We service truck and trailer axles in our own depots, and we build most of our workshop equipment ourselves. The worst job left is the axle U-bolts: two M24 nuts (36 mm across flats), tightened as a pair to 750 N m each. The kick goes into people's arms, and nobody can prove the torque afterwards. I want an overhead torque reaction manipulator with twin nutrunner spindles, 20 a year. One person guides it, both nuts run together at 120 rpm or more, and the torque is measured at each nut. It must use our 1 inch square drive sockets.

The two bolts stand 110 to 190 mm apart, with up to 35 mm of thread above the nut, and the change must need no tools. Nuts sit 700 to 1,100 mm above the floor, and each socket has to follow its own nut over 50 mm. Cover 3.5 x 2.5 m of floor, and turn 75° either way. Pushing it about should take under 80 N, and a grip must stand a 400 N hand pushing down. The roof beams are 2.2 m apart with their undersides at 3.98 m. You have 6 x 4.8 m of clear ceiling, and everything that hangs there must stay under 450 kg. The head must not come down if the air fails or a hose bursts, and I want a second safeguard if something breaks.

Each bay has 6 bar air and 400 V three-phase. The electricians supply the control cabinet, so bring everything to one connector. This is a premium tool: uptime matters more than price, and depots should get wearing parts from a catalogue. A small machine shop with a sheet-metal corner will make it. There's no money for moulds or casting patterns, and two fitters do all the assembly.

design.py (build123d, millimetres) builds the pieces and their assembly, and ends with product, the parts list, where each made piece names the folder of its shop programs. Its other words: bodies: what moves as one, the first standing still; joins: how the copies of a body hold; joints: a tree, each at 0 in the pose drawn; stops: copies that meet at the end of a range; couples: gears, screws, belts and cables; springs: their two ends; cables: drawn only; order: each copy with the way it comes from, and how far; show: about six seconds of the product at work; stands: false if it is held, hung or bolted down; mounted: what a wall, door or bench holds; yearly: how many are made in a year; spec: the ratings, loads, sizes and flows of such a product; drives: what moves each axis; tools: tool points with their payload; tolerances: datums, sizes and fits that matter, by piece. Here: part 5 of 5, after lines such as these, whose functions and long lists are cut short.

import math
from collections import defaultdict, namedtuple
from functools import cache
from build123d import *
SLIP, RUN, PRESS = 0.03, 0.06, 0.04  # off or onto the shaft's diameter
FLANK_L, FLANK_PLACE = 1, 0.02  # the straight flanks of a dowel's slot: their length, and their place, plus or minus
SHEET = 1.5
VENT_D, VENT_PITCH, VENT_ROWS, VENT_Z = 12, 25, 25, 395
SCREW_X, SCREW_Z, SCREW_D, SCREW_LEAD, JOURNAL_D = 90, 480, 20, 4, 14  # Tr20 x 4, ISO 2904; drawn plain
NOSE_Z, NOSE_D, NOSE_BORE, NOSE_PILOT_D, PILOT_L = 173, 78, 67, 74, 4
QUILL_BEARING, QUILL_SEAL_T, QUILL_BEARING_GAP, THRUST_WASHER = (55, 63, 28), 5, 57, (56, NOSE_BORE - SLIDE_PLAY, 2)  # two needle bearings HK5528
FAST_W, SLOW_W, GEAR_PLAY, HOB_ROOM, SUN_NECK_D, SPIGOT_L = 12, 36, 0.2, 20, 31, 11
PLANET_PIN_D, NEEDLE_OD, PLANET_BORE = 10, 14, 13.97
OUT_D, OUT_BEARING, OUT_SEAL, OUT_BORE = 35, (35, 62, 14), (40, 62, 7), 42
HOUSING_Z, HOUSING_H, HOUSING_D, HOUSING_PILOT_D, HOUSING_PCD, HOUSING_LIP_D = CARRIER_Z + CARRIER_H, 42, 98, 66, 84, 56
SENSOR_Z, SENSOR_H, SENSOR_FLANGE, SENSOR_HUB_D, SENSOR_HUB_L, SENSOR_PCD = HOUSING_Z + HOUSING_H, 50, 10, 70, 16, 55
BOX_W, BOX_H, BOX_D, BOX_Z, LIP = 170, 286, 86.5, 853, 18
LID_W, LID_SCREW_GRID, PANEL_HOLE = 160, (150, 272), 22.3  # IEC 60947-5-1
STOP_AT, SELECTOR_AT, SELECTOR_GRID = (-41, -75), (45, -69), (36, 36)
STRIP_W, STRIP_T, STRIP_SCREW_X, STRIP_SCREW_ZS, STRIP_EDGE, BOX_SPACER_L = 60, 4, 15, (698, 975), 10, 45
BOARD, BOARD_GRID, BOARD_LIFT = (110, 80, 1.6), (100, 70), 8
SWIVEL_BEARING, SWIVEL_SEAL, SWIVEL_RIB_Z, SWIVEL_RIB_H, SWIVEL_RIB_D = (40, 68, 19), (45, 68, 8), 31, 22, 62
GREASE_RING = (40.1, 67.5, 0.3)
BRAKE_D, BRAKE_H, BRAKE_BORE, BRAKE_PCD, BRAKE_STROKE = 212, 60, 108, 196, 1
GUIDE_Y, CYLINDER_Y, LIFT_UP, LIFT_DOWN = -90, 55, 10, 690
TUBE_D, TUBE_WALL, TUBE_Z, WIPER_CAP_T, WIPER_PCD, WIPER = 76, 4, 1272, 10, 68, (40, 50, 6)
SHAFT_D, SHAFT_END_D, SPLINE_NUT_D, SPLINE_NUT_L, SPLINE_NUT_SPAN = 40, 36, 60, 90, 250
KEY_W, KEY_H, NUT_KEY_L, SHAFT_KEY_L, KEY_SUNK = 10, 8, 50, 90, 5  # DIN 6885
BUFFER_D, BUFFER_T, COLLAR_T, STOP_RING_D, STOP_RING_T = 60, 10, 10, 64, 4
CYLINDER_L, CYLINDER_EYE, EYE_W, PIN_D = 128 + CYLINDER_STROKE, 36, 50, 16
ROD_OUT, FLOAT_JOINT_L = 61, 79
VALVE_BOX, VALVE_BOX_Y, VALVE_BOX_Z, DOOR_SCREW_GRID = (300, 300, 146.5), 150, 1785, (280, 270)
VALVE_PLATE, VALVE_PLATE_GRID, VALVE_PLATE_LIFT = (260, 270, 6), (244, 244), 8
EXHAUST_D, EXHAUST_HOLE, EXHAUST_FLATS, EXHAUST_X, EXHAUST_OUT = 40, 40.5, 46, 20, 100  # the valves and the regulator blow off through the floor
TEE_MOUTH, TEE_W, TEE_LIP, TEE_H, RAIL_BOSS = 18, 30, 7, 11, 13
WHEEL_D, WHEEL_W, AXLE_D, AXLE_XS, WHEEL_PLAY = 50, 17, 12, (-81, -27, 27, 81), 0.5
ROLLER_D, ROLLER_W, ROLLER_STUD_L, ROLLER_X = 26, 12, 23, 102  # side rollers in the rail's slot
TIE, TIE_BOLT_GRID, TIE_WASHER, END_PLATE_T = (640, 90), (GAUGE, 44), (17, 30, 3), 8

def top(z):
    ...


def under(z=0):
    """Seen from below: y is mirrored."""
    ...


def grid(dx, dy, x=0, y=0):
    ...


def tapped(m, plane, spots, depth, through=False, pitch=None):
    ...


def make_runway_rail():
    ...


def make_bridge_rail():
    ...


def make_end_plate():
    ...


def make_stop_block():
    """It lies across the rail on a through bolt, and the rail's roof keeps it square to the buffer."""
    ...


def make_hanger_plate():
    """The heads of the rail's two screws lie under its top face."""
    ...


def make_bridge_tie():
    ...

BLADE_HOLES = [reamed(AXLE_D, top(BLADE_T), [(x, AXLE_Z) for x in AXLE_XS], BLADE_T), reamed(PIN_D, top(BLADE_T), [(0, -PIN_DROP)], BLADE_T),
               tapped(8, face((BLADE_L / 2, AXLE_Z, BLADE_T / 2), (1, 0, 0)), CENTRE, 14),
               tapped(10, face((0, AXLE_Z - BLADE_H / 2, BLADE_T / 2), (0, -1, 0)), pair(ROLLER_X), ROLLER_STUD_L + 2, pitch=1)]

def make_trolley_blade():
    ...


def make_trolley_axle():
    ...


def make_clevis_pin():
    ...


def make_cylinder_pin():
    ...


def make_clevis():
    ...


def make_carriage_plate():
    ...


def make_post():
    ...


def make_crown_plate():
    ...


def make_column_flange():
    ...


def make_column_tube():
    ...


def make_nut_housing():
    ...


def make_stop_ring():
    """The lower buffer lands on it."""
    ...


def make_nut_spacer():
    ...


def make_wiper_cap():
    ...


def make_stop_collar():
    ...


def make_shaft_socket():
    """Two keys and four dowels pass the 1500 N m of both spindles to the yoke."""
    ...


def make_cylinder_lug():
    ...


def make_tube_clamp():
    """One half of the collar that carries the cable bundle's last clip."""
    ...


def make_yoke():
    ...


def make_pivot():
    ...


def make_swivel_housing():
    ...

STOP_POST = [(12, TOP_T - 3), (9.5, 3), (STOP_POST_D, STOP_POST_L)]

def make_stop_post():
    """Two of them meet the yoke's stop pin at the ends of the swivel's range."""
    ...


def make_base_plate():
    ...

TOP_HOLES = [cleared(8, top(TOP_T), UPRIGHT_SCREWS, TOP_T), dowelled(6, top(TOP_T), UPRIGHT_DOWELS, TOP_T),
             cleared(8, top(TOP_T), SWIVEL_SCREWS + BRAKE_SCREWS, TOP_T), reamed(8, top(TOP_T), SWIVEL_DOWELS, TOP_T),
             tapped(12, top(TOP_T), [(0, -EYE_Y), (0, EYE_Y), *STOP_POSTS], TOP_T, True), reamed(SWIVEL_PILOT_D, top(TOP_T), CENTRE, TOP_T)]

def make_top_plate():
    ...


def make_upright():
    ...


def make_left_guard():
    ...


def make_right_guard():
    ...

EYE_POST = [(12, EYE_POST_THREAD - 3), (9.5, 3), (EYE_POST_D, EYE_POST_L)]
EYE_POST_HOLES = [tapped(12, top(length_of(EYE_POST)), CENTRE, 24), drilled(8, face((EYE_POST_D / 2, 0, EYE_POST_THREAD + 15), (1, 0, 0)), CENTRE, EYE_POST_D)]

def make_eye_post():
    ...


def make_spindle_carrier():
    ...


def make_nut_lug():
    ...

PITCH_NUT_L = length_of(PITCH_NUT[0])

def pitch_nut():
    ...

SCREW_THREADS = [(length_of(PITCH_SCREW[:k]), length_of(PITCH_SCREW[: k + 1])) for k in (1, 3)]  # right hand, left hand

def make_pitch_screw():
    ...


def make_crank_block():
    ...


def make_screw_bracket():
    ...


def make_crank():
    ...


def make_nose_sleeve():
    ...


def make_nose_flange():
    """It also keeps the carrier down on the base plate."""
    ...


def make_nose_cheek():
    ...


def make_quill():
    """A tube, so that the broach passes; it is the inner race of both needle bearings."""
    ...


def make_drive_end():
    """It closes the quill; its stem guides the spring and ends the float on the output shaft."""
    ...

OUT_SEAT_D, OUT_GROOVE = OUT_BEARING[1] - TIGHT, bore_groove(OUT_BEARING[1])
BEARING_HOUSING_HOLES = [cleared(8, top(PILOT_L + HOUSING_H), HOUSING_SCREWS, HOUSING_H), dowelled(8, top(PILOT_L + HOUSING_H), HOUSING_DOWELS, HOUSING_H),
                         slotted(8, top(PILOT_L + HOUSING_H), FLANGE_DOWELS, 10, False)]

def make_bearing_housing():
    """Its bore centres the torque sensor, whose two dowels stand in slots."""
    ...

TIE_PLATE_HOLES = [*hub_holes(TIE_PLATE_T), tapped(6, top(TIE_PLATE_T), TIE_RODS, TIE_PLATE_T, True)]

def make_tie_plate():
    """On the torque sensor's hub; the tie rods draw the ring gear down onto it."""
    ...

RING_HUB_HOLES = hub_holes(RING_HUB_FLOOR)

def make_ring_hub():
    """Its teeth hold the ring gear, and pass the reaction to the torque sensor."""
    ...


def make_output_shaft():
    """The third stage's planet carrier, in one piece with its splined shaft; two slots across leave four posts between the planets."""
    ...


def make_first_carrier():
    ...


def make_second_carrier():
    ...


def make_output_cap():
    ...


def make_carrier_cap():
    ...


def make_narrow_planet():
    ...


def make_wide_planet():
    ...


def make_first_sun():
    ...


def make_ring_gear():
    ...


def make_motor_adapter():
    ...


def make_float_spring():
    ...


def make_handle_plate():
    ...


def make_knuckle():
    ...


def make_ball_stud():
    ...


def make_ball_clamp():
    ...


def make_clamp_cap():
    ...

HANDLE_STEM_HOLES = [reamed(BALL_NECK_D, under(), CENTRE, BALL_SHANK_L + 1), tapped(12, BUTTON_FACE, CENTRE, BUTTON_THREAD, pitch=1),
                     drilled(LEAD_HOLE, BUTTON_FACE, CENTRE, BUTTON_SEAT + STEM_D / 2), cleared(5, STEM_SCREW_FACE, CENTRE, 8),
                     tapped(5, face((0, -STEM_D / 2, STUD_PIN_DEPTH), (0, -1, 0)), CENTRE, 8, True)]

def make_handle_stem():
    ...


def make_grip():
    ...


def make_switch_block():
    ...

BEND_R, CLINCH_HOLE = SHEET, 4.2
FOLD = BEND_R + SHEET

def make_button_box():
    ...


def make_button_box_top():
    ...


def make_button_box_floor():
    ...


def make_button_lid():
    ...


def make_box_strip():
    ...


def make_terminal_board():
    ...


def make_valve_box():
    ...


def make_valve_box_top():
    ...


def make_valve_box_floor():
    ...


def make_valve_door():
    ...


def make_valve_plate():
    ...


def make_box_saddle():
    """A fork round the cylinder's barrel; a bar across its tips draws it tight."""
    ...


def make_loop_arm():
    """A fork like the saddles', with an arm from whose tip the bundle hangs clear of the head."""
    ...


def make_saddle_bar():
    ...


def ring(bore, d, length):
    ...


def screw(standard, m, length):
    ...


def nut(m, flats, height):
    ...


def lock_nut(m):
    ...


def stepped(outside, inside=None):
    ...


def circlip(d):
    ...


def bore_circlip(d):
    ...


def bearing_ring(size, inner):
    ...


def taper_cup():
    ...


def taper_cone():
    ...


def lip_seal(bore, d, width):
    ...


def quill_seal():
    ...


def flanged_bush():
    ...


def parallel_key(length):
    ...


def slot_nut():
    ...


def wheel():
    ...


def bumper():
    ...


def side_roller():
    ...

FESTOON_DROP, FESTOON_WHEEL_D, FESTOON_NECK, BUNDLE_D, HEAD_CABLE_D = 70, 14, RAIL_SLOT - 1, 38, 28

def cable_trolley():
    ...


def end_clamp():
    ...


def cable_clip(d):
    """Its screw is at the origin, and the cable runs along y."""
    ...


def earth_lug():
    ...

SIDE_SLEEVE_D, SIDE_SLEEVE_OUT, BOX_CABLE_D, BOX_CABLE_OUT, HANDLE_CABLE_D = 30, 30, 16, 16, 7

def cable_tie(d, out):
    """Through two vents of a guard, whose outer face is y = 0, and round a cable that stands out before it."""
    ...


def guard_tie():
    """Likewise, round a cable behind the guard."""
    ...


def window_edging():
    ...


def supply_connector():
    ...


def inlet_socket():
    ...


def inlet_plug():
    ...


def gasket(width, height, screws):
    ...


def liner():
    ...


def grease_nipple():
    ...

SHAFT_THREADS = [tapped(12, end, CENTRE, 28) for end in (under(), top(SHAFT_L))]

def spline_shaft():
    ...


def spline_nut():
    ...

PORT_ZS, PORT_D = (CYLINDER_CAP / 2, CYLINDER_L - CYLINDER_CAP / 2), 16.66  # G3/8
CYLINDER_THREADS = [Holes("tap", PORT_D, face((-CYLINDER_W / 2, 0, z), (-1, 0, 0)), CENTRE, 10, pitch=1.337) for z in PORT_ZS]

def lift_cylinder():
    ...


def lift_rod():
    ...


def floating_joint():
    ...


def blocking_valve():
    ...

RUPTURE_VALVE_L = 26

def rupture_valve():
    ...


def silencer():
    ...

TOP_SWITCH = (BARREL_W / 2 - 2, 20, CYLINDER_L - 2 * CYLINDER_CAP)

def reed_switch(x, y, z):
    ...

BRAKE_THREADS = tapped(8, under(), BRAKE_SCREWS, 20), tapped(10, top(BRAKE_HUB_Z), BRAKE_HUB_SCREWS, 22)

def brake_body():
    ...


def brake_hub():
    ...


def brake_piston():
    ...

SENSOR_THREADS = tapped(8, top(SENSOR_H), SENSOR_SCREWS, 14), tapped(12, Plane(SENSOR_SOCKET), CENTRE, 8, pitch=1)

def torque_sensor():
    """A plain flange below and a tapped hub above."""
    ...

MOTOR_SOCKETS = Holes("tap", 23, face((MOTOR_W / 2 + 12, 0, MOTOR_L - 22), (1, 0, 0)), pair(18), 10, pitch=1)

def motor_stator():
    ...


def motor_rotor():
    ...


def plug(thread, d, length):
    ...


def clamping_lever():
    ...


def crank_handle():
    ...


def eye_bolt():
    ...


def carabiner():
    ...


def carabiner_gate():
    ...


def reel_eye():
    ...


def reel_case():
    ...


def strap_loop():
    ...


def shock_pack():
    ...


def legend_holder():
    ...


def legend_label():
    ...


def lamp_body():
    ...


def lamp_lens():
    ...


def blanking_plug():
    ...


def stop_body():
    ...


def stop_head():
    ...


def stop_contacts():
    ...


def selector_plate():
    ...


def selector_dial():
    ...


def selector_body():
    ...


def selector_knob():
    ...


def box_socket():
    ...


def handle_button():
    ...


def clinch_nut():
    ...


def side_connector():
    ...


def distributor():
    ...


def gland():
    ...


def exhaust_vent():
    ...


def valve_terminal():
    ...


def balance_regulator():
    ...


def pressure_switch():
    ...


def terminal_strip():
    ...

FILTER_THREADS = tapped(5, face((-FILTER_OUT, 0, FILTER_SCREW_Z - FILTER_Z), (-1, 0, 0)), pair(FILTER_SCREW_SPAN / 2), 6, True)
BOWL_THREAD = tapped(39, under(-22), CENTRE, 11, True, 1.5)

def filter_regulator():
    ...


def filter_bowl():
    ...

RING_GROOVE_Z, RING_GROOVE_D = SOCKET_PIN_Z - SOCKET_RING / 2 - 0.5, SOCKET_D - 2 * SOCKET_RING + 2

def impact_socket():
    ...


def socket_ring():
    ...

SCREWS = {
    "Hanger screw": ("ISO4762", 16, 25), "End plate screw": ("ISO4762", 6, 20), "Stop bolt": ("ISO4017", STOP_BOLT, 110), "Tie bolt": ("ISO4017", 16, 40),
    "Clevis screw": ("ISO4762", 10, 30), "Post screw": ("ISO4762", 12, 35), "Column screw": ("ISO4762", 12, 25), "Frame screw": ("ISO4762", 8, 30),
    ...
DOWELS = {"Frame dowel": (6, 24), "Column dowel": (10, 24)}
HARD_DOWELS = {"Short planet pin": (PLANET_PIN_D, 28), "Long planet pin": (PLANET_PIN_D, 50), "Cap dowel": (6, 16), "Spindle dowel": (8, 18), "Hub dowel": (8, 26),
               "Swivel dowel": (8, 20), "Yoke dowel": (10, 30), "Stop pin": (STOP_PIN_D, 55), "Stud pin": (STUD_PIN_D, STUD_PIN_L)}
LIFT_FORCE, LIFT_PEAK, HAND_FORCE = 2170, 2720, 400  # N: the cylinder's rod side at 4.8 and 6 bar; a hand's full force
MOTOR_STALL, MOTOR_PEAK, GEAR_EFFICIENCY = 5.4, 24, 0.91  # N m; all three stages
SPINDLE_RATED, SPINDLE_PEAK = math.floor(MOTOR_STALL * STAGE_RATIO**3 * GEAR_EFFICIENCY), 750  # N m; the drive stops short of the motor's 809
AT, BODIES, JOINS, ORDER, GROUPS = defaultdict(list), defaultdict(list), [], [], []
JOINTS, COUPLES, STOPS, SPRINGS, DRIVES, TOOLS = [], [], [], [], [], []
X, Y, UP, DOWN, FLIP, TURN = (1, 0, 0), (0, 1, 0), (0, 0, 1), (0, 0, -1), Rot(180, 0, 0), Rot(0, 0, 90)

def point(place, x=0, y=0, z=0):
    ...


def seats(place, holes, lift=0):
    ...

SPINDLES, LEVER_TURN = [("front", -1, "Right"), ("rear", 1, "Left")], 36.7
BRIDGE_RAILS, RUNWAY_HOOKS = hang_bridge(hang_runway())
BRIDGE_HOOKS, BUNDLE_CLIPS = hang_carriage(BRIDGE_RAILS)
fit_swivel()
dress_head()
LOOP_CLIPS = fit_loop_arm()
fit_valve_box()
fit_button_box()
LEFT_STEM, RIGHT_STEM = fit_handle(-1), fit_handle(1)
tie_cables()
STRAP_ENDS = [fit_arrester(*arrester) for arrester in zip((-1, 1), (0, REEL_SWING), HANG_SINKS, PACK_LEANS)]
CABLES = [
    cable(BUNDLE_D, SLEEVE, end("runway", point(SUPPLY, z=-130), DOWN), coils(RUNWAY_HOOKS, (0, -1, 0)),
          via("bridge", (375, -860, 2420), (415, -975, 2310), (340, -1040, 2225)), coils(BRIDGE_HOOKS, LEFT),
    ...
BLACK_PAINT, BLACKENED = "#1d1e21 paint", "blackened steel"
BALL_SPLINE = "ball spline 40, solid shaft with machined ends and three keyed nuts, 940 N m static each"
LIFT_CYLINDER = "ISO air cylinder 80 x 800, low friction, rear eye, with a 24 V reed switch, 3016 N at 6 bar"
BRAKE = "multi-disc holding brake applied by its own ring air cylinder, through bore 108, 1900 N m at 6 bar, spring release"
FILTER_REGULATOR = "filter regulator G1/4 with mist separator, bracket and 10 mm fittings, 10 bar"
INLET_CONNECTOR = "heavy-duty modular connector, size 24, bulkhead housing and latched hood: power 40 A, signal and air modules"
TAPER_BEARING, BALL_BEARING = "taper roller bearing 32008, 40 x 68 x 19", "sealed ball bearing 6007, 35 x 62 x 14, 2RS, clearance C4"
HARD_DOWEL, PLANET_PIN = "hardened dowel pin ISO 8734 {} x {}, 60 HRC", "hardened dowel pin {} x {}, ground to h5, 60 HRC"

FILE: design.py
SERVO = f"brushless servo motor with resolver and PTC thermal protector, 400 V 1.5 kW, {MOTOR_STALL} N m at stall, {MOTOR_PEAK} N m peak, 6000 rpm"
ARRESTER, SHOCK_PACK = "retractable webbing fall arrester, 2.5 m, 150 kg", "shock pack with sewn loop, on the arrester's webbing"
CARABINER = "oval screw-gate carabiner EN 362, 25 kN"
LEGEND = "legend holder 30 x 54 for 22 mm devices, with blank label"
RED_LAMP, GREEN_LAMP = [f"signal lamp 22 mm, LED, 24 V AC/DC, {colour}, screw terminals" for colour in ("red", "green")]
RESET = "one-piece push button 22 mm, momentary, black, 1 NO, 24 V 3 A"
STOP_BUTTON = "emergency stop button 22 mm, 40 mm head, twist release, 2 NC"
SELECTOR = "program selector, cam switch LW26-20 with four positions and a 48 mm plate"


def male(d, pitch, z0, z1):
    return {"male": True, "d": d, "pitch": pitch, "from": [0, 0, z0], "to": [0, 0, z1]}


def female(d, pitch, z0, z1):
    return {**male(d, pitch, z0, z1), "male": False}


def threads_of(*patterns):
    return [{**female(holes.d, holes.pitch, 0, 0), "from": point(at), "to": point(at, z=-holes.depth)} for holes in patterns for at in seats(Pos(0, 0, 0), holes)]


def slot_bands(slots, seat, bore):
    """The flanks that bear on the dowels are placed from the face and the bore that locate the torque sensor."""
    flanks = [point(Location(slots.plane) * Rot(0, 0, math.degrees(math.atan2(y, x))), math.hypot(x, y), side * slots.d / 2, -slots.depth / 2) for x, y in slots.spots for side in (-1, 1)]
    return {"datums": [seat, bore, flanks[0]], "features": [{"at": at, "place": FLANK_PLACE} for at in flanks]}


def bought(name, material, finish, grams, *threads, **more):
    return {"bought": name, "material": material, "finish": finish, "grams": grams, **({"threads": list(threads)} if threads else {}), **more}


def made(material, finish, *names):
    return {name: {"folder": name.lower().replace(" ", "_"), "material": material, "finish": finish, **({"threads": THREADS[name]} if name in THREADS else {})} for name in names}


THREADS = {
    "Handle stem": threads_of(HANDLE_STEM_HOLES[1]),
    "Eye post": [male(12, 1.75, 0, EYE_POST[0][1]), *threads_of(EYE_POST_HOLES[0])], "Top plate": threads_of(TOP_HOLES[4]), "Stop post": [male(12, 1.75, 0, STOP_POST[0][1])],
    "Trolley blade": threads_of(*BLADE_HOLES[2:]), "Tie plate": threads_of(TIE_PLATE_HOLES[3]),
    "Pitch screw": [male(SCREW_D, SCREW_LEAD, *span) for span in SCREW_THREADS]}
ZINC_SCREWS = ("Hanger screw", "Stem screw", "Stop bolt", "Tie bolt", "End plate screw", "Lid screw", "Cap screw", "Earth screw", "Earth stud")

PIECES = {
    **made("aluminium 6063-T6", "anodised aluminium", "Runway rail", "Bridge rail"),
    **made("structural steel S355", BLACK_PAINT, "Column flange", "Column tube", "Nut housing"),
    **made("structural steel S355", "bright steel", "Stop ring"),
    **made("structural steel S355", BLACKENED, "Wiper cap", "Stop collar", "Yoke", "Swivel housing", "Base plate", "Upright", "Crank",
           "Nose sleeve", "Nose flange", "Nose cheek", "Tie plate", "Handle plate", "Knuckle"),
    **made("steel C45", "zinc steel", "Trolley axle", "Clevis pin", "Cylinder pin", "Post", "Eye post", "Bearing housing"),
    **made("steel C45", "bright steel", "Pitch screw"),
    **made("steel C45", BLACKENED, "Stop post", "Output cap", "Carrier cap"),
    **made("alloy steel 42CrMo4", BLACKENED, "Shaft socket", "Pivot", "Spindle carrier", "Output shaft", "Ring gear", "Ring hub",
           "Ball stud", "Ball clamp", "Clamp cap"),
    **made("case-hardening steel 16MnCr5", BLACKENED, "Quill", "Drive end"),
    **made("case-hardening steel 16MnCr5", "ground steel", "Narrow planet", "Wide planet", "First sun", "First carrier", "Second carrier"),
    **{f"{hand} hand nut": bought(f"flanged bronze nut Tr20 x 4, {hand.lower()} hand, 32 x 44, flange 55 x 12", "bronze", "bronze", 330, female(SCREW_D, SCREW_LEAD, 0, PITCH_NUT_L))
       for hand in ("Right", "Left")},
    **made("aluminium 6061-T6", "aluminium", "Nut spacer", "Valve plate", "Hanger plate", "Stop block"),
    **made("aluminium 6061-T6", "#1b1b1e anodised", "End plate", "Bridge tie", "Trolley blade", "Clevis", "Cylinder lug", "Tube clamp", "Box saddle", "Loop arm", "Saddle bar",
           "Carriage plate", "Crown plate", "Top plate", "Crank block", "Screw bracket", "Motor adapter", "Nut lug", "Handle stem", "Switch block"),
    **made("acetal (POM)", "black plastic", "Grip"),
    **made("steel DC01", "#e8501c paint", "Left guard", "Right guard"),
    **made("steel DC01", "#d9d8d6 paint", "Button box", "Button box top", "Button box floor", "Button lid"),
    **made("mild steel S235", "#d9d8d6 paint", "Box strip"),
    **made("steel DC01", "#a5a7a6 paint", "Valve box", "Valve box top", "Valve box floor", "Valve door"),
    **made("spring steel", BLACKENED, "Float spring"),
    **made("FR4", "green", "Terminal board"),
    **{name: {"bought": f"{standard} M{m}x{length}", "finish": "zinc steel" if name in ZINC_SCREWS else BLACKENED} for name, (standard, m, length) in SCREWS.items()},
    **{name: {"bought": f"ISO2338 {d}x{length}"} for name, (d, length) in DOWELS.items()},
    **{name: bought((PLANET_PIN if "planet" in name else HARD_DOWEL).format(d, length), "bearing steel 100Cr6", "ground steel", round(0.0062 * d * d * length, 1))
       for name, (d, length) in HARD_DOWELS.items()},
    "Stop nut": {"bought": "ISO7040 M12"},
    "Tie washer": {"bought": "ISO7089 M16"},
    "Tie rod nut": {"bought": "ISO7040 M6"},
    "Earth nut": {"bought": "ISO7040 M6"},
    "Clinch nut": {"bought": "CLINCH M3"},
    "Standoff": {"bought": "STANDOFF M3x8"},
    "Slot nut": bought("crane rail slot nut M16", "steel", "zinc steel", 85, female(16, 2, TEE_LIP - 1, 1 - TEE_H)),
    "Wheel": bought("trolley wheel 50 x 17, polyamide on a sealed ball bearing, bore 12, 75 kg", "pa6", "#e6e2d6 plastic", 55),
    "Side roller": bought("sealed cam follower KR26, 26 x 12, stud M10 x 1", "bearing steel 100Cr6", "ground steel", 59, male(10, 1, 0, -ROLLER_STUD_L)),
    "Bumper": bought("crane buffer of cellular polyurethane, 45 x 80, 75 J, stud M8 x 12", "TPU", "black rubber", 85, male(8, 1.25, 0, -12)),
    "Axle circlip": bought("shaft circlip DIN 471 12 x 1, groove 11.5 x 1.1", "spring steel", BLACKENED, 0.5, flexible=True),
    "Pin circlip": bought("shaft circlip DIN 471 16 x 1, groove 15.2 x 1.1", "spring steel", BLACKENED, 0.8, flexible=True),
    "Shaft circlip": bought("shaft circlip DIN 471 35 x 1.5, groove 33 x 1.6", "spring steel", BLACKENED, 4, flexible=True),

    "Housing circlip": bought("bore circlip DIN 472 62 x 2, groove 65 x 2.15", "spring steel", BLACKENED, 11, flexible=True),
    "Nut circlip": bought("bore circlip DIN 472 60 x 2, groove 63 x 2.15", "spring steel", BLACKENED, 11, flexible=True),
    "Cable trolley": bought("festoon cable trolley for aluminium rail, four wheels on ball bearings", "pa6", "black plastic", 250),
    "End clamp": bought("festoon end clamp for aluminium rail", "pa6", "black plastic", 90),
    "Bundle clip": bought("rubber-lined cable clamp DIN 3016, 38 x 20", "steel", "zinc steel", 35),
    "Loop clip": bought("rubber-lined cable clamp DIN 3016, 28 x 20", "steel", "zinc steel", 28),
    "Guard tie": bought("cable tie 3.6 x 100, trimmed", "pa6", "white plastic", 0.4),
    "Sleeve tie": bought("cable tie 3.6 x 150, trimmed", "pa6", "white plastic", 0.6),
    "Cable tie": bought("black cable tie 3.6 x 100, trimmed", "pa6", "black plastic", 0.4),
    "Earth lug": bought("bare ring terminal 6 mm2, M6", "copper, tinned", "tin", 2.1),
    "Window edging": bought("self-adhesive edge trim, angle 23 x 6.5 x 1.5, cut to length", "pvc", "black plastic", 18),
    "Supply connector": bought("heavy-duty modular connector, size 24: power 40 A, signal and air modules", "aluminium", "#8d9091 paint", 800),
    "Inlet socket": bought(INLET_CONNECTOR, "aluminium", "#8d9091 paint", 350),
    "Inlet plug": bought(INLET_CONNECTOR, "aluminium", "#8d9091 paint", 450),
    "Spline shaft": bought(BALL_SPLINE, "hardened shaft steel", "chrome", 11100, *threads_of(*SHAFT_THREADS)),
    "Spline nut": bought(BALL_SPLINE, "bearing steel 100Cr6", "ground steel", 950),
    "Nut key": bought("feather key with round ends, 10 x 8 x 50, to DIN 6885", "steel C45", "bright steel", 30),
    "Shaft key": bought("feather key with round ends, 10 x 8 x 90, to DIN 6885", "steel C45", "bright steel", 55),
    "Wiper": bought("wiper seal 40 x 50 x 6, nbr", "rubber NBR", "black rubber", 5),
    "Lift buffer": bought("polyurethane buffer ring 60 x 40 x 10, 90 Shore A", "TPU", "#c9a23a plastic", 19),
    "Lift cylinder": bought(LIFT_CYLINDER, "aluminium", "anodised aluminium", 6900, *threads_of(*CYLINDER_THREADS)),
    "Lift rod": bought(LIFT_CYLINDER, "chromed steel C45", "chrome", 3840, male(20, 1.5, -ROD_OUT, -ROD_OUT - 40)),
    "Rod nut": bought("piston rod nut M20 x 1.5", "steel", "zinc steel", 35, female(20, 1.5, 0, 10)),
    "Floating joint": bought("floating joint for piston rods, M20 x 1.5 to M12, 11 kN", "steel", "zinc steel", 480, female(12, 1.75, 0, 22), female(20, 1.5, FLOAT_JOINT_L, FLOAT_JOINT_L - 33)),
    "Blocking valve": bought("blocking valve fitting G3/8, 10 mm tube, shuts when its 4 mm pilot line is vented", "brass", "nickel", 60, male(PORT_D, 1.337, 0, -8)),
    "Rupture valve": bought("hose rupture valve G3/8, shuts when more than 500 l/min leave the cylinder", "brass", "nickel", 55, male(PORT_D, 1.337, 0, -8), female(PORT_D, 1.337, RUPTURE_VALVE_L, RUPTURE_VALVE_L - 10)),
    "Silencer": bought("flat sintered breather silencer G3/8", "brass", "brass", 18, male(PORT_D, 1.337, 0, -8)),
    "Top switch": bought(LIFT_CYLINDER, "pa6", "black plastic", 5),
    "Brake body": bought(BRAKE, "aluminium", "#1b1b1e anodised", 2400, *threads_of(BRAKE_THREADS[0])),
    "Brake hub": bought(BRAKE, "steel", BLACKENED, 3650, *threads_of(BRAKE_THREADS[1])),
    "Brake piston": bought(BRAKE, "aluminium", "aluminium", 730),
    "Swivel bearing cup": bought(TAPER_BEARING, "bearing steel 100Cr6", "ground steel", 89),
    "Swivel bearing cone": bought(TAPER_BEARING, "bearing steel 100Cr6", "ground steel", 181),
    "Swivel seal": bought("rotary shaft seal 45 x 68 x 8, type A, nbr", "rubber", "black rubber", 30),
    "Grease ring": bought("steel grease retaining washer for a 32008, 40 x 67.5 x 0.3", "steel", "zinc steel", 5),
    "Pivot nut": bought("self-locking bearing nut KM8, M40 x 1.5", "steel", BLACKENED, 85, female(40, 1.5, 0, 9)),
    "Output bearing outer": bought(BALL_BEARING, "bearing steel 100Cr6", "ground steel", 100),
    "Output bearing inner": bought(BALL_BEARING, "bearing steel 100Cr6", "ground steel", 55),
    "Output seal": bought("rotary shaft seal 40 x 62 x 7, type A, nbr", "rubber", "black rubber", 24),
    "Planet needles": bought("drawn cup needle bearing HK1012, 10 x 14 x 12", "bearing steel 100Cr6", "bright steel", 4.8),
    "Quill bearing": bought("drawn cup needle bearing HK5528, 55 x 63 x 28", "bearing steel 100Cr6", "bright steel", 110),
    "Quill seal": bought("rotary shaft seal 55 x 63 x 5, single lip, for needle bearings, nbr", "rubber", "black rubber", 7),
    "Thrust washer": bought("thrust washer 56 x 67 x 2", "bronze", "bronze", 17),
    "Grease nipple": bought("grease nipple DIN 71412 A, M6", "steel", "zinc steel", 3, male(6, 1, 0, -5.5)),
    "Liner": bought("steel-backed bronze and PTFE slide strip 15 x 1.5, cut to 90", "steel", "#6d6a5c plastic", 15),
    "Torque sensor": bought("hollow flange-type reaction torque sensor, 1000 N m, strain gauge bridge 10 V, M12 socket", "stainless steel", "#2a2833 paint", 1050, *threads_of(*SENSOR_THREADS)),
    "Servo motor": bought(SERVO, "steel", "black paint", 6200, *threads_of(MOTOR_SOCKETS)),
    "Servo rotor": bought(SERVO, "steel", "bright steel", 2100),
    "Motor plug": bought("keyed servo plug M23, 630 V 30 A", "zinc", "nickel", 90, male(23, 1, 0, -7)),
    "Sensor plug": bought("moulded sensor plug M12 A, 8 pins, 30 V 2 A", "pa6", "black plastic", 15, male(12, 1, 0, -7)),
    "Socket": bought("impact socket 36 mm, 1 inch square drive, ISO 2725-2", "alloy steel 42CrMo4", BLACKENED, 1750),
    "Socket pin": bought("impact socket pin 6 x 62", "steel", "bright steel", 13),
    "Socket ring": bought("impact socket retaining ring 58 x 6, stretched onto 62", "rubber NR", "#b08850 plastic", 7),
    "Flanged bush": bought("flanged composite bush 14 x 16 x 12, flange 22", "bronze", "bronze", 6),
    "Clamping lever": bought("ratchet clamping handle, 45 mm, stud M6 x 25 with a brass tip", "zinc die casting", "black powder coat", 39, male(6, 1, 0, -25)),
    "Crank handle": bought("revolving handle 18 x 63, stud M6", "bakelite", "black plastic", 35, male(6, 1, 0, -8)),
    "Eye bolt": bought("eye bolt DIN580 M12, 340 kg, steel C15E, zinc-plated", "steel", "zinc steel", 180, male(12, 1.75, 0, -20.5)),
    "Carabiner": bought(CARABINER, "steel", "zinc steel", 127),
    "Carabiner gate": bought(CARABINER, "steel", "zinc steel", 45),
    "Arrester eye": bought(ARRESTER, "steel", "zinc steel", 120),
    "Arrester reel": bought(ARRESTER, "pa6", "#b8241c plastic", 1100),
    "Strap loop": bought(SHOCK_PACK, "webbing", "#18181c fabric", 30),
    "Shock pack": bought(SHOCK_PACK, "webbing", "#c9c7c6 plastic", 180),
    "Legend holder": bought(LEGEND, "abs", "black plastic", 2),
    "Legend label": bought(LEGEND, "abs", "white plastic", 0.5),
    "Red lamp": bought(RED_LAMP, "pa6", "black plastic", 14, male(22, 1.5, 0, -27)),
    "Red lens": bought(RED_LAMP, "pc", "#ff3018 plastic", 3.6),
    "Green lamp": bought(GREEN_LAMP, "pa6", "black plastic", 14, male(22, 1.5, 0, -27)),
    "Green lens": bought(GREEN_LAMP, "pc", "#00937c plastic", 3.6),
    "Reset button": bought(RESET, "pa6", "black plastic", 20, male(22, 1.5, 0, -27)),
    "Reset cap": bought(RESET, "pa6", "black plastic", 4),
    "Blanking plug": bought("blanking plug for 22 mm panel holes", "pa6", "#b4b3b0 plastic", 5, male(22, 1.5, 0, -10)),
    "Panel nut": bought("fixing ring M22 x 1.5 for panel devices", "pa6", "black plastic", 2, female(22, 1.5, 0, 5)),
    "Stop disc": bought("yellow backing disc 60 mm, ISO 13850", "pvc", "#dcb81e plastic", 3),
    "Stop body": bought(STOP_BUTTON, "pa6", "black plastic", 14, male(22, 1.5, 0, -13)),
    "Stop head": bought(STOP_BUTTON, "pa6", "#b5343a plastic", 14),
    "Stop contacts": bought(STOP_BUTTON, "pa6", "grey plastic", 28),
    "Selector body": bought(SELECTOR, "pa6", "black plastic", 75, *threads_of(tapped(4, top(-SHEET), grid(*SELECTOR_GRID), 12))),
    "Selector plate": bought(SELECTOR, "abs", "#b9b9bb plastic", 9),
    "Selector dial": bought(SELECTOR, "abs", "#b9b9bb plastic", 2),
    "Selector knob": bought(SELECTOR, "pa6", "black plastic", 8),
    "Box socket": bought("circular panel socket M20, 16 pins, keyed, 60 V 3 A", "zinc", "nickel", 30, male(20, 1.5, 0, -10), female(18, 1, 8, 0.5)),
    "Box plug": bought("circular cable plug, 16 pins, keyed, 60 V 3 A", "zinc", "nickel", 45, male(18, 1, 0, -7)),
    "Handle button": bought("sealed push button M12, momentary, green dome, 24 V 2 A", "pa6", "#3f8a62 plastic", 6, male(12, 1, 0, -12)),
    "Side connector": bought("control cable connector in a surface housing, 16 pins, 60 V 3 A", "aluminium", "#77797a paint", 140, *threads_of(tapped(5, under(), [(0, -VENT_PITCH / 2), (0, VENT_PITCH / 2)], 12))),
    "Distributor": bought("passive distributor, three M8 sockets, 24 V 2 A", "pa6", "black plastic", 70),
    "Large washer": bought("heavy washer DIN 7349 M5, 5.3 x 15 x 2", "steel", "zinc steel", 2.4),
    "Box spacer": bought("spacer sleeve 6.4 x 14 x 45", "steel", BLACKENED, 43),
    "Lid gasket": bought("self-adhesive foam strip 12 x 3, EPDM, cut to length", "foam", "black rubber", 5),
    "Door gasket": bought("self-adhesive foam strip 12 x 3, EPDM, cut to length", "foam", "black rubber", 6),
    "Plate spacer": bought("spacer sleeve 5.3 x 10 x 8", "steel", "zinc steel", 3.5),
    "Gland": bought("polyamide gland M20 with an insert for its cables and hoses, to 12 mm", "pa6", "black plastic", 9, male(20, 1.5, 0, -9)),
    "Gland nut": bought("hex lock nut M20x1.5, 24 across flats, 3 high", "brass", "nickel", 5, female(20, 1.5, 0, 3)),
    "Exhaust vent": bought("screened enclosure vent M40 x 1.5, 400 mm2 free", "pa6", "grey plastic", 15, male(EXHAUST_D, 1.5, 0, -9)),
    "Vent nut": bought("polyamide lock nut M40x1.5, 46 across flats, 5 high", "pa6", "grey plastic", 3.5, female(EXHAUST_D, 1.5, 0, 5)),
    "Filter regulator": bought(FILTER_REGULATOR, "aluminium", "#a39e94 paint", 440, *threads_of(FILTER_THREADS, BOWL_THREAD)),
    "Filter bowl": bought(FILTER_REGULATOR, "pc", "clear", 40, male(BOWL_THREAD.d, BOWL_THREAD.pitch, -22, -14)),
    "Valve terminal": bought("manifold with four pneumatic solenoid valves (swivel brake 3/2, dump 3/2, float 3/2, lift 5/3 with throttles), 24 V 3 W", "aluminium", "aluminium", 950),
    "Balance regulator": bought("precision air regulator G1/4 with gauge, 0.1 to 8 bar", "aluminium", "#c5c6c4 paint", 330),
    **dict.fromkeys(("Pressure switch", "Brake switch"), bought("air pressure switch, 0 to 10 bar, 24 V 80 mA", "pa6", "grey plastic", 60)),
    "Terminal strip": bought("terminal block on a foot, 12 poles, 2.5 mm2, 24 A", "pa6", "grey plastic", 70),
}


def copies(name, shape):
    return [place * shape for place in AT[name]]


if __name__ == "__main__":
    assembly = Compound(children=[
        *copies("Runway rail", make_runway_rail()),  # Runway rail
        *copies("Bridge rail", make_bridge_rail()),  # Bridge rail
        *copies("Hanger plate", make_hanger_plate()),  # Hanger plate
        *copies("Stop block", make_stop_block()),  # Stop block
        *copies("Carriage plate", make_carriage_plate()),  # Carriage plate
        *copies("Crown plate", make_crown_plate()),  # Crown plate
        *copies("Column flange", make_column_flange()),  # Column flange
        *copies("Column tube", make_column_tube()),  # Column tube
        *copies("Nut housing", make_nut_housing()),  # Nut housing
        *copies("Stop ring", make_stop_ring()),  # Stop ring
        *copies("Trolley blade", make_trolley_blade()),  # Trolley blade
        *copies("Wiper cap", make_wiper_cap()),  # Wiper cap
        *copies("Stop collar", make_stop_collar()),  # Stop collar
        *copies("Shaft socket", make_shaft_socket()),  # Shaft socket
        *copies("Yoke", make_yoke()),  # Yoke
        *copies("Swivel housing", make_swivel_housing()),  # Swivel housing
        *copies("Base plate", make_base_plate()),  # Base plate
        *copies("Top plate", make_top_plate()),  # Top plate
        *copies("Upright", make_upright()),  # Upright
        *copies("Crank", make_crank()),  # Crank
        *copies("Nose sleeve", make_nose_sleeve()),  # Nose sleeve
        *copies("Nose flange", make_nose_flange()),  # Nose flange
        *copies("Nose cheek", make_nose_cheek()),  # Nose cheek
        *copies("Handle plate", make_handle_plate()),  # Handle plate
        *copies("Knuckle", make_knuckle()),  # Knuckle
        *copies("Trolley axle", make_trolley_axle()),  # Trolley axle
        *copies("Clevis pin", make_clevis_pin()),  # Clevis pin
        *copies("Cylinder pin", make_cylinder_pin()),  # Cylinder pin
        *copies("Post", make_post()),  # Post
        *copies("Eye post", make_eye_post()),  # Eye post
        *copies("Stop post", make_stop_post()),  # Stop post
        *copies("Bearing housing", make_bearing_housing()),  # Bearing housing
        *copies("Pitch screw", make_pitch_screw()),  # Pitch screw
        *copies("Pivot", make_pivot()),  # Pivot
        *copies("Spindle carrier", make_spindle_carrier()),  # Spindle carrier
        *copies("Quill", make_quill()),  # Quill
        *copies("Drive end", make_drive_end()),  # Drive end
        *copies("Output shaft", make_output_shaft()),  # Output shaft
        *copies("Output cap", make_output_cap()),  # Output cap
        *copies("Carrier cap", make_carrier_cap()),  # Carrier cap
        *copies("Ring gear", make_ring_gear()),  # Ring gear
        *copies("Ring hub", make_ring_hub()),  # Ring hub
        *copies("Tie plate", make_tie_plate()),  # Tie plate
        *copies("Ball stud", make_ball_stud()),  # Ball stud
        *copies("First sun", make_first_sun()),  # First sun
        *copies("First carrier", make_first_carrier()),  # First carrier
        *copies("Second carrier", make_second_carrier()),  # Second carrier
        *copies("Narrow planet", make_narrow_planet()),  # Narrow planet
        *copies("Wide planet", make_wide_planet()),  # Wide planet
        *copies("Right hand nut", pitch_nut()),  # Right hand nut
        *copies("Left hand nut", pitch_nut()),  # Left hand nut
        *copies("Nut spacer", make_nut_spacer()),  # Nut spacer
        *copies("Valve plate", make_valve_plate()),  # Valve plate
        *copies("End plate", make_end_plate()),  # End plate
        *copies("Bridge tie", make_bridge_tie()),  # Bridge tie
        *copies("Clevis", make_clevis()),  # Clevis
        *copies("Cylinder lug", make_cylinder_lug()),  # Cylinder lug
        *copies("Tube clamp", make_tube_clamp()),  # Tube clamp
        *copies("Box saddle", make_box_saddle()),  # Box saddle
        *copies("Loop arm", make_loop_arm()),  # Loop arm
        *copies("Saddle bar", make_saddle_bar()),  # Saddle bar
        *copies("Crank block", make_crank_block()),  # Crank block
        *copies("Screw bracket", make_screw_bracket()),  # Screw bracket
        *copies("Motor adapter", make_motor_adapter()),  # Motor adapter
        *copies("Nut lug", make_nut_lug()),  # Nut lug
        *copies("Ball clamp", make_ball_clamp()),  # Ball clamp
        *copies("Clamp cap", make_clamp_cap()),  # Clamp cap
        *copies("Handle stem", make_handle_stem()),  # Handle stem
        *copies("Switch block", make_switch_block()),  # Switch block
        *copies("Grip", make_grip()),  # Grip
        *copies("Left guard", make_left_guard()),  # Left guard
        *copies("Right guard", make_right_guard()),  # Right guard
        *copies("Button box", make_button_box()),  # Button box
        *copies("Button box top", make_button_box_top()),  # Button box top
        *copies("Button box floor", make_button_box_floor()),  # Button box floor
        *copies("Button lid", make_button_lid()),  # Button lid
        *copies("Box strip", make_box_strip()),  # Box strip
        *copies("Valve box", make_valve_box()),  # Valve box
        *copies("Valve box top", make_valve_box_top()),  # Valve box top
        *copies("Valve box floor", make_valve_box_floor()),  # Valve box floor
        *copies("Valve door", make_valve_door()),  # Valve door
        *copies("Float spring", make_float_spring()),  # Float spring
        *copies("Terminal board", make_terminal_board()),  # Terminal board
        *copies("Stop nut", lock_nut(12)),  # Stop nut
        *copies("Tie washer", ring(*TIE_WASHER)),  # Tie washer
        *copies("Tie rod nut", lock_nut(6)),  # Tie rod nut
        *copies("Earth nut", lock_nut(6)),  # Earth nut
        *copies("Clinch nut", clinch_nut()),  # Clinch nut
        *copies("Standoff", ring(3, CLINCH_HOLE, BOARD_LIFT)),  # Standoff
        *copies("Slot nut", slot_nut()),  # Slot nut
        *copies("Wheel", wheel()),  # Wheel
        *copies("Side roller", side_roller()),  # Side roller
        *copies("Bumper", bumper()),  # Bumper
        *copies("Axle circlip", circlip(AXLE_D)),  # Axle circlip
        *copies("Pin circlip", circlip(PIN_D)),  # Pin circlip
        *copies("Shaft circlip", circlip(OUT_D)),  # Shaft circlip
        *copies("Housing circlip", bore_circlip(OUT_BEARING[1])),  # Housing circlip
        *copies("Nut circlip", bore_circlip(SPLINE_NUT_D)),  # Nut circlip
        *copies("Cable trolley", cable_trolley()),  # Cable trolley
        *copies("End clamp", end_clamp()),  # End clamp
        *copies("Bundle clip", cable_clip(BUNDLE_D)),  # Bundle clip
        *copies("Loop clip", cable_clip(HEAD_CABLE_D)),  # Loop clip
        *copies("Guard tie", guard_tie()),  # Guard tie
        *copies("Sleeve tie", cable_tie(SIDE_SLEEVE_D, SIDE_SLEEVE_OUT)),  # Sleeve tie
        *copies("Cable tie", cable_tie(BOX_CABLE_D, BOX_CABLE_OUT)),  # Cable tie
        *copies("Earth lug", earth_lug()),  # Earth lug
        *copies("Window edging", window_edging()),  # Window edging
        *copies("Supply connector", supply_connector()),  # Supply connector
        *copies("Inlet socket", inlet_socket()),  # Inlet socket
        *copies("Inlet plug", inlet_plug()),  # Inlet plug
        *copies("Spline shaft", spline_shaft()),  # Spline shaft
        *copies("Spline nut", spline_nut()),  # Spline nut
        *copies("Nut key", parallel_key(NUT_KEY_L)),  # Nut key
        *copies("Shaft key", parallel_key(SHAFT_KEY_L)),  # Shaft key
        *copies("Wiper", lip_seal(*WIPER)),  # Wiper
        *copies("Lift buffer", ring(SHAFT_D + 0.1, BUFFER_D, BUFFER_T)),  # Lift buffer
        *copies("Lift cylinder", lift_cylinder()),  # Lift cylinder
        *copies("Lift rod", lift_rod()),  # Lift rod
        *copies("Rod nut", nut(20, 30, 10)),  # Rod nut
        *copies("Floating joint", floating_joint()),  # Floating joint
        *copies("Blocking valve", blocking_valve()),  # Blocking valve
        *copies("Rupture valve", rupture_valve()),  # Rupture valve
        *copies("Silencer", silencer()),  # Silencer
        *copies("Top switch", reed_switch(*TOP_SWITCH)),  # Top switch
        *copies("Brake body", brake_body()),  # Brake body
        *copies("Brake hub", brake_hub()),  # Brake hub
        *copies("Brake piston", brake_piston()),  # Brake piston
        *copies("Swivel bearing cup", taper_cup()),  # Swivel bearing cup
        *copies("Swivel bearing cone", taper_cone()),  # Swivel bearing cone
        *copies("Swivel seal", lip_seal(*SWIVEL_SEAL)),  # Swivel seal
        *copies("Grease ring", ring(*GREASE_RING)),  # Grease ring
        *copies("Pivot nut", stepped([(50, 2), (58, 7)], [(SWIVEL_BEARING[0], 9)])),  # Pivot nut
        *copies("Output bearing outer", bearing_ring(OUT_BEARING, False)),  # Output bearing outer
        *copies("Output bearing inner", bearing_ring(OUT_BEARING, True)),  # Output bearing inner
        *copies("Output seal", lip_seal(*OUT_SEAL)),  # Output seal
        *copies("Planet needles", ring(PLANET_PIN_D + SLIP, NEEDLE_OD, FAST_W)),  # Planet needles
        *copies("Quill bearing", ring(*QUILL_BEARING)),  # Quill bearing
        *copies("Quill seal", quill_seal()),  # Quill seal
        *copies("Thrust washer", ring(*THRUST_WASHER)),  # Thrust washer
        *copies("Grease nipple", grease_nipple()),  # Grease nipple
        *copies("Liner", liner()),  # Liner
        *copies("Torque sensor", torque_sensor()),  # Torque sensor
        *copies("Servo motor", motor_stator()),  # Servo motor
        *copies("Servo rotor", motor_rotor()),  # Servo rotor
        *copies("Motor plug", plug(23, 26, 42)),  # Motor plug
        *copies("Sensor plug", plug(12, 15, 42)),  # Sensor plug
        *copies("Socket", impact_socket()),  # Socket
        *copies("Socket pin", stepped([(6, RING_GROOVE_D)])),  # Socket pin
        *copies("Socket ring", socket_ring()),  # Socket ring
        *copies("Flanged bush", flanged_bush()),  # Flanged bush
        *copies("Clamping lever", clamping_lever()),  # Clamping lever
        *copies("Crank handle", crank_handle()),  # Crank handle
        *copies("Eye bolt", eye_bolt()),  # Eye bolt
        *copies("Carabiner", carabiner()),  # Carabiner
        *copies("Carabiner gate", carabiner_gate()),  # Carabiner gate
        *copies("Arrester eye", reel_eye()),  # Arrester eye
        *copies("Arrester reel", reel_case()),  # Arrester reel
        *copies("Strap loop", strap_loop()),  # Strap loop
        *copies("Shock pack", shock_pack()),  # Shock pack
        *copies("Legend holder", legend_holder()),  # Legend holder
        *copies("Legend label", legend_label()),  # Legend label
        *copies("Red lamp", lamp_body()),  # Red lamp
        *copies("Red lens", lamp_lens()),  # Red lens
        *copies("Green lamp", lamp_body()),  # Green lamp
        *copies("Green lens", lamp_lens()),  # Green lens
        *copies("Reset button", lamp_body()),  # Reset button
        *copies("Reset cap", lamp_lens()),  # Reset cap
        *copies("Blanking plug", blanking_plug()),  # Blanking plug
        *copies("Panel nut", ring(22, 29, 5)),  # Panel nut
        *copies("Stop disc", ring(PANEL_HOLE, 60, 1)),  # Stop disc
        *copies("Stop body", stop_body()),  # Stop body
        *copies("Stop head", stop_head()),  # Stop head
        *copies("Stop contacts", stop_contacts()),  # Stop contacts
        *copies("Selector body", selector_body()),  # Selector body
        *copies("Selector plate", selector_plate()),  # Selector plate
        *copies("Selector dial", selector_dial()),  # Selector dial
        *copies("Selector knob", selector_knob()),  # Selector knob
        *copies("Box socket", box_socket()),  # Box socket
        *copies("Box plug", plug(18, 23, 30)),  # Box plug
        *copies("Handle button", handle_button()),  # Handle button
        *copies("Side connector", side_connector()),  # Side connector
        *copies("Distributor", distributor()),  # Distributor
        *copies("Large washer", ring(5.3, 15, 2)),  # Large washer
        *copies("Box spacer", ring(6.4, 14, BOX_SPACER_L)),  # Box spacer
        *copies("Lid gasket", gasket(LID_W, BOX_H, LID_SCREW_GRID)),  # Lid gasket
        *copies("Door gasket", gasket(VALVE_BOX[0] - 2 * FOLD, VALVE_BOX[1], DOOR_SCREW_GRID)),  # Door gasket
        *copies("Plate spacer", ring(5.3, 10, VALVE_PLATE_LIFT)),  # Plate spacer
        *copies("Gland", gland()),  # Gland
        *copies("Gland nut", nut(20, 24, 3)),  # Gland nut
        *copies("Exhaust vent", exhaust_vent()),  # Exhaust vent
        *copies("Vent nut", nut(EXHAUST_D, EXHAUST_FLATS, 5)),  # Vent nut
        *copies("Filter regulator", filter_regulator()),  # Filter regulator
        *copies("Filter bowl", filter_bowl()),  # Filter bowl
        *copies("Valve terminal", valve_terminal()),  # Valve terminal
        *copies("Balance regulator", balance_regulator()),  # Balance regulator
        *copies("Pressure switch", pressure_switch()),  # Pressure switch
        *copies("Brake switch", pressure_switch()),  # Brake switch
        *copies("Terminal strip", terminal_strip()),  # Terminal strip
        *copies("Hanger screw", screw(*SCREWS["Hanger screw"])),  # Hanger screw
        *copies("End plate screw", screw(*SCREWS["End plate screw"])),  # End plate screw
        *copies("Stop bolt", screw(*SCREWS["Stop bolt"])),  # Stop bolt
        *copies("Tie bolt", screw(*SCREWS["Tie bolt"])),  # Tie bolt
        *copies("Clevis screw", screw(*SCREWS["Clevis screw"])),  # Clevis screw
        *copies("Post screw", screw(*SCREWS["Post screw"])),  # Post screw
        *copies("Column screw", screw(*SCREWS["Column screw"])),  # Column screw
        *copies("Frame screw", screw(*SCREWS["Frame screw"])),  # Frame screw
        *copies("Bracket screw", screw(*SCREWS["Bracket screw"])),  # Bracket screw
        *copies("Wiper screw", screw(*SCREWS["Wiper screw"])),  # Wiper screw
        *copies("Long M6 screw", screw(*SCREWS["Long M6 screw"])),  # Long M6 screw
        *copies("Clamp screw", screw(*SCREWS["Clamp screw"])),  # Clamp screw
        *copies("Roof screw", screw(*SCREWS["Roof screw"])),  # Roof screw
        *copies("Motor screw", screw(*SCREWS["Motor screw"])),  # Motor screw
        *copies("Nose screw", screw(*SCREWS["Nose screw"])),  # Nose screw
        *copies("Lug screw", screw(*SCREWS["Lug screw"])),  # Lug screw
        *copies("Nut screw", screw(*SCREWS["Nut screw"])),  # Nut screw
        *copies("Spindle screw", screw(*SCREWS["Spindle screw"])),  # Spindle screw
        *copies("Cap screw", screw(*SCREWS["Cap screw"])),  # Cap screw
        *copies("Gearbox tie rod", screw(*SCREWS["Gearbox tie rod"])),  # Gearbox tie rod
        *copies("Set screw", screw(*SCREWS["Set screw"])),  # Set screw
        *copies("Guard screw", screw(*SCREWS["Guard screw"])),  # Guard screw
        *copies("Lid screw", screw(*SCREWS["Lid screw"])),  # Lid screw
        *copies("Handle screw", screw(*SCREWS["Handle screw"])),  # Handle screw
        *copies("Clip screw", screw(*SCREWS["Clip screw"])),  # Clip screw
        *copies("Box screw", screw(*SCREWS["Box screw"])),  # Box screw
        *copies("Plate screw", screw(*SCREWS["Plate screw"])),  # Plate screw
        *copies("Filter screw", screw(*SCREWS["Filter screw"])),  # Filter screw
        *copies("Connector screw", screw(*SCREWS["Connector screw"])),  # Connector screw
        *copies("Block screw", screw(*SCREWS["Block screw"])),  # Block screw
        *copies("Truck screw", screw(*SCREWS["Truck screw"])),  # Truck screw
        *copies("Valve screw", screw(*SCREWS["Valve screw"])),  # Valve screw
        *copies("Earth screw", screw(*SCREWS["Earth screw"])),  # Earth screw
        *copies("Earth stud", screw(*SCREWS["Earth stud"])),  # Earth stud
        *copies("Block set screw", screw(*SCREWS["Block set screw"])),  # Block set screw
        *copies("Stem screw", screw(*SCREWS["Stem screw"])),  # Stem screw
        *copies("Frame dowel", stepped([DOWELS["Frame dowel"]])),  # Frame dowel
        *copies("Column dowel", stepped([DOWELS["Column dowel"]])),  # Column dowel
        *copies("Short planet pin", stepped([HARD_DOWELS["Short planet pin"]])),  # Short planet pin
        *copies("Long planet pin", stepped([HARD_DOWELS["Long planet pin"]])),  # Long planet pin
        *copies("Cap dowel", stepped([HARD_DOWELS["Cap dowel"]])),  # Cap dowel
        *copies("Spindle dowel", stepped([HARD_DOWELS["Spindle dowel"]])),  # Spindle dowel
        *copies("Swivel dowel", stepped([HARD_DOWELS["Swivel dowel"]])),  # Swivel dowel
        *copies("Hub dowel", stepped([HARD_DOWELS["Hub dowel"]])),  # Hub dowel
        *copies("Yoke dowel", stepped([HARD_DOWELS["Yoke dowel"]])),  # Yoke dowel
        *copies("Stop pin", stepped([HARD_DOWELS["Stop pin"]])),  # Stop pin
        *copies("Stud pin", stepped([HARD_DOWELS["Stud pin"]])),  # Stud pin
    ])

product = {
    "name": "Overhead torque reaction manipulator with twin nutrunner spindles",
    "yearly": 20,
    "pieces": PIECES,
    "bodies": dict(BODIES),
    "joins": JOINS,
    "joints": JOINTS,
    "stops": STOPS,
    "couples": COUPLES,
    "springs": SPRINGS,
    "drives": DRIVES,
    "tools": TOOLS,
    "cables": CABLES,
    "order": ORDER,
    "show": [
        {"move": {"bridge": 250, "carriage": 300, "brake": BRAKE_STROKE, "clamp": LEVER_TURN}, "seconds": 1.2},
        {"move": {"swivel": 36, "pitch": 1800}, "seconds": 1.3},
        {"move": {"clamp": 0, "lift": -400}, "seconds": 1.2},
        {"move": {"lift": -445, "front float": 45, "rear float": 45}, "seconds": 0.5},
        {"move": {"brake": 0}, "seconds": 0.2},
        {"move": {"front spindle": 1080, "rear spindle": 1080, "front float": 36, "rear float": 36}, "seconds": 1.5, "steady": True},
        {"light": True, "seconds": 0.3},
        {"move": {"lift": 0, "front float": 0, "rear float": 0}, "seconds": 1.5}],
    # pin holes that are reamed through both pieces while they are screwed together; they stay a pair
    "tolerances": {"together": [["Output shaft", "Output cap"], ["Yoke", "Shaft socket"], ["Swivel housing", "Top plate"], ["Bearing housing", "Spindle carrier"],
                                ["Base plate", "Upright"], ["Top plate", "Upright"]],
                   "Bearing housing": slot_bands(BEARING_HOUSING_HOLES[2], [0, HOUSING_PCD / 2, PILOT_L + HOUSING_H], [OUT_SEAT_D / 2, 0, HOUSING_H]),
                   **{name: slot_bands(holes[2], [SENSOR_HUB_D / 2, 0, 0], [0, SENSOR_PCD / 2, holes[2].depth / 2]) for name, holes in (("Tie plate", TIE_PLATE_HOLES), ("Ring hub", RING_HUB_HOLES))}},
    "stands": False,
    "mounted": [*[f"Hanger plate-{k + 1}" for k in range(len(AT["Hanger plate"]))], "Supply connector-1"],
    "spec": {"grams": 325000,
             "loads": [{"joint": "swivel", "newton_metres": 2 * SPINDLE_PEAK},  # both spindles at full torque
                       {"joint": "front spindle", "newton_metres": SPINDLE_PEAK}, {"on": "Grip-2", "newtons": HAND_FORCE, "way": list(DOWN)}],
             "work": [{"drive": "lift", "by": "fluid", "out": "lift", "travel": LIFT_UP + LIFT_DOWN, "newtons": 100, "rated": LIFT_FORCE}]},  # the air carries the weight
}
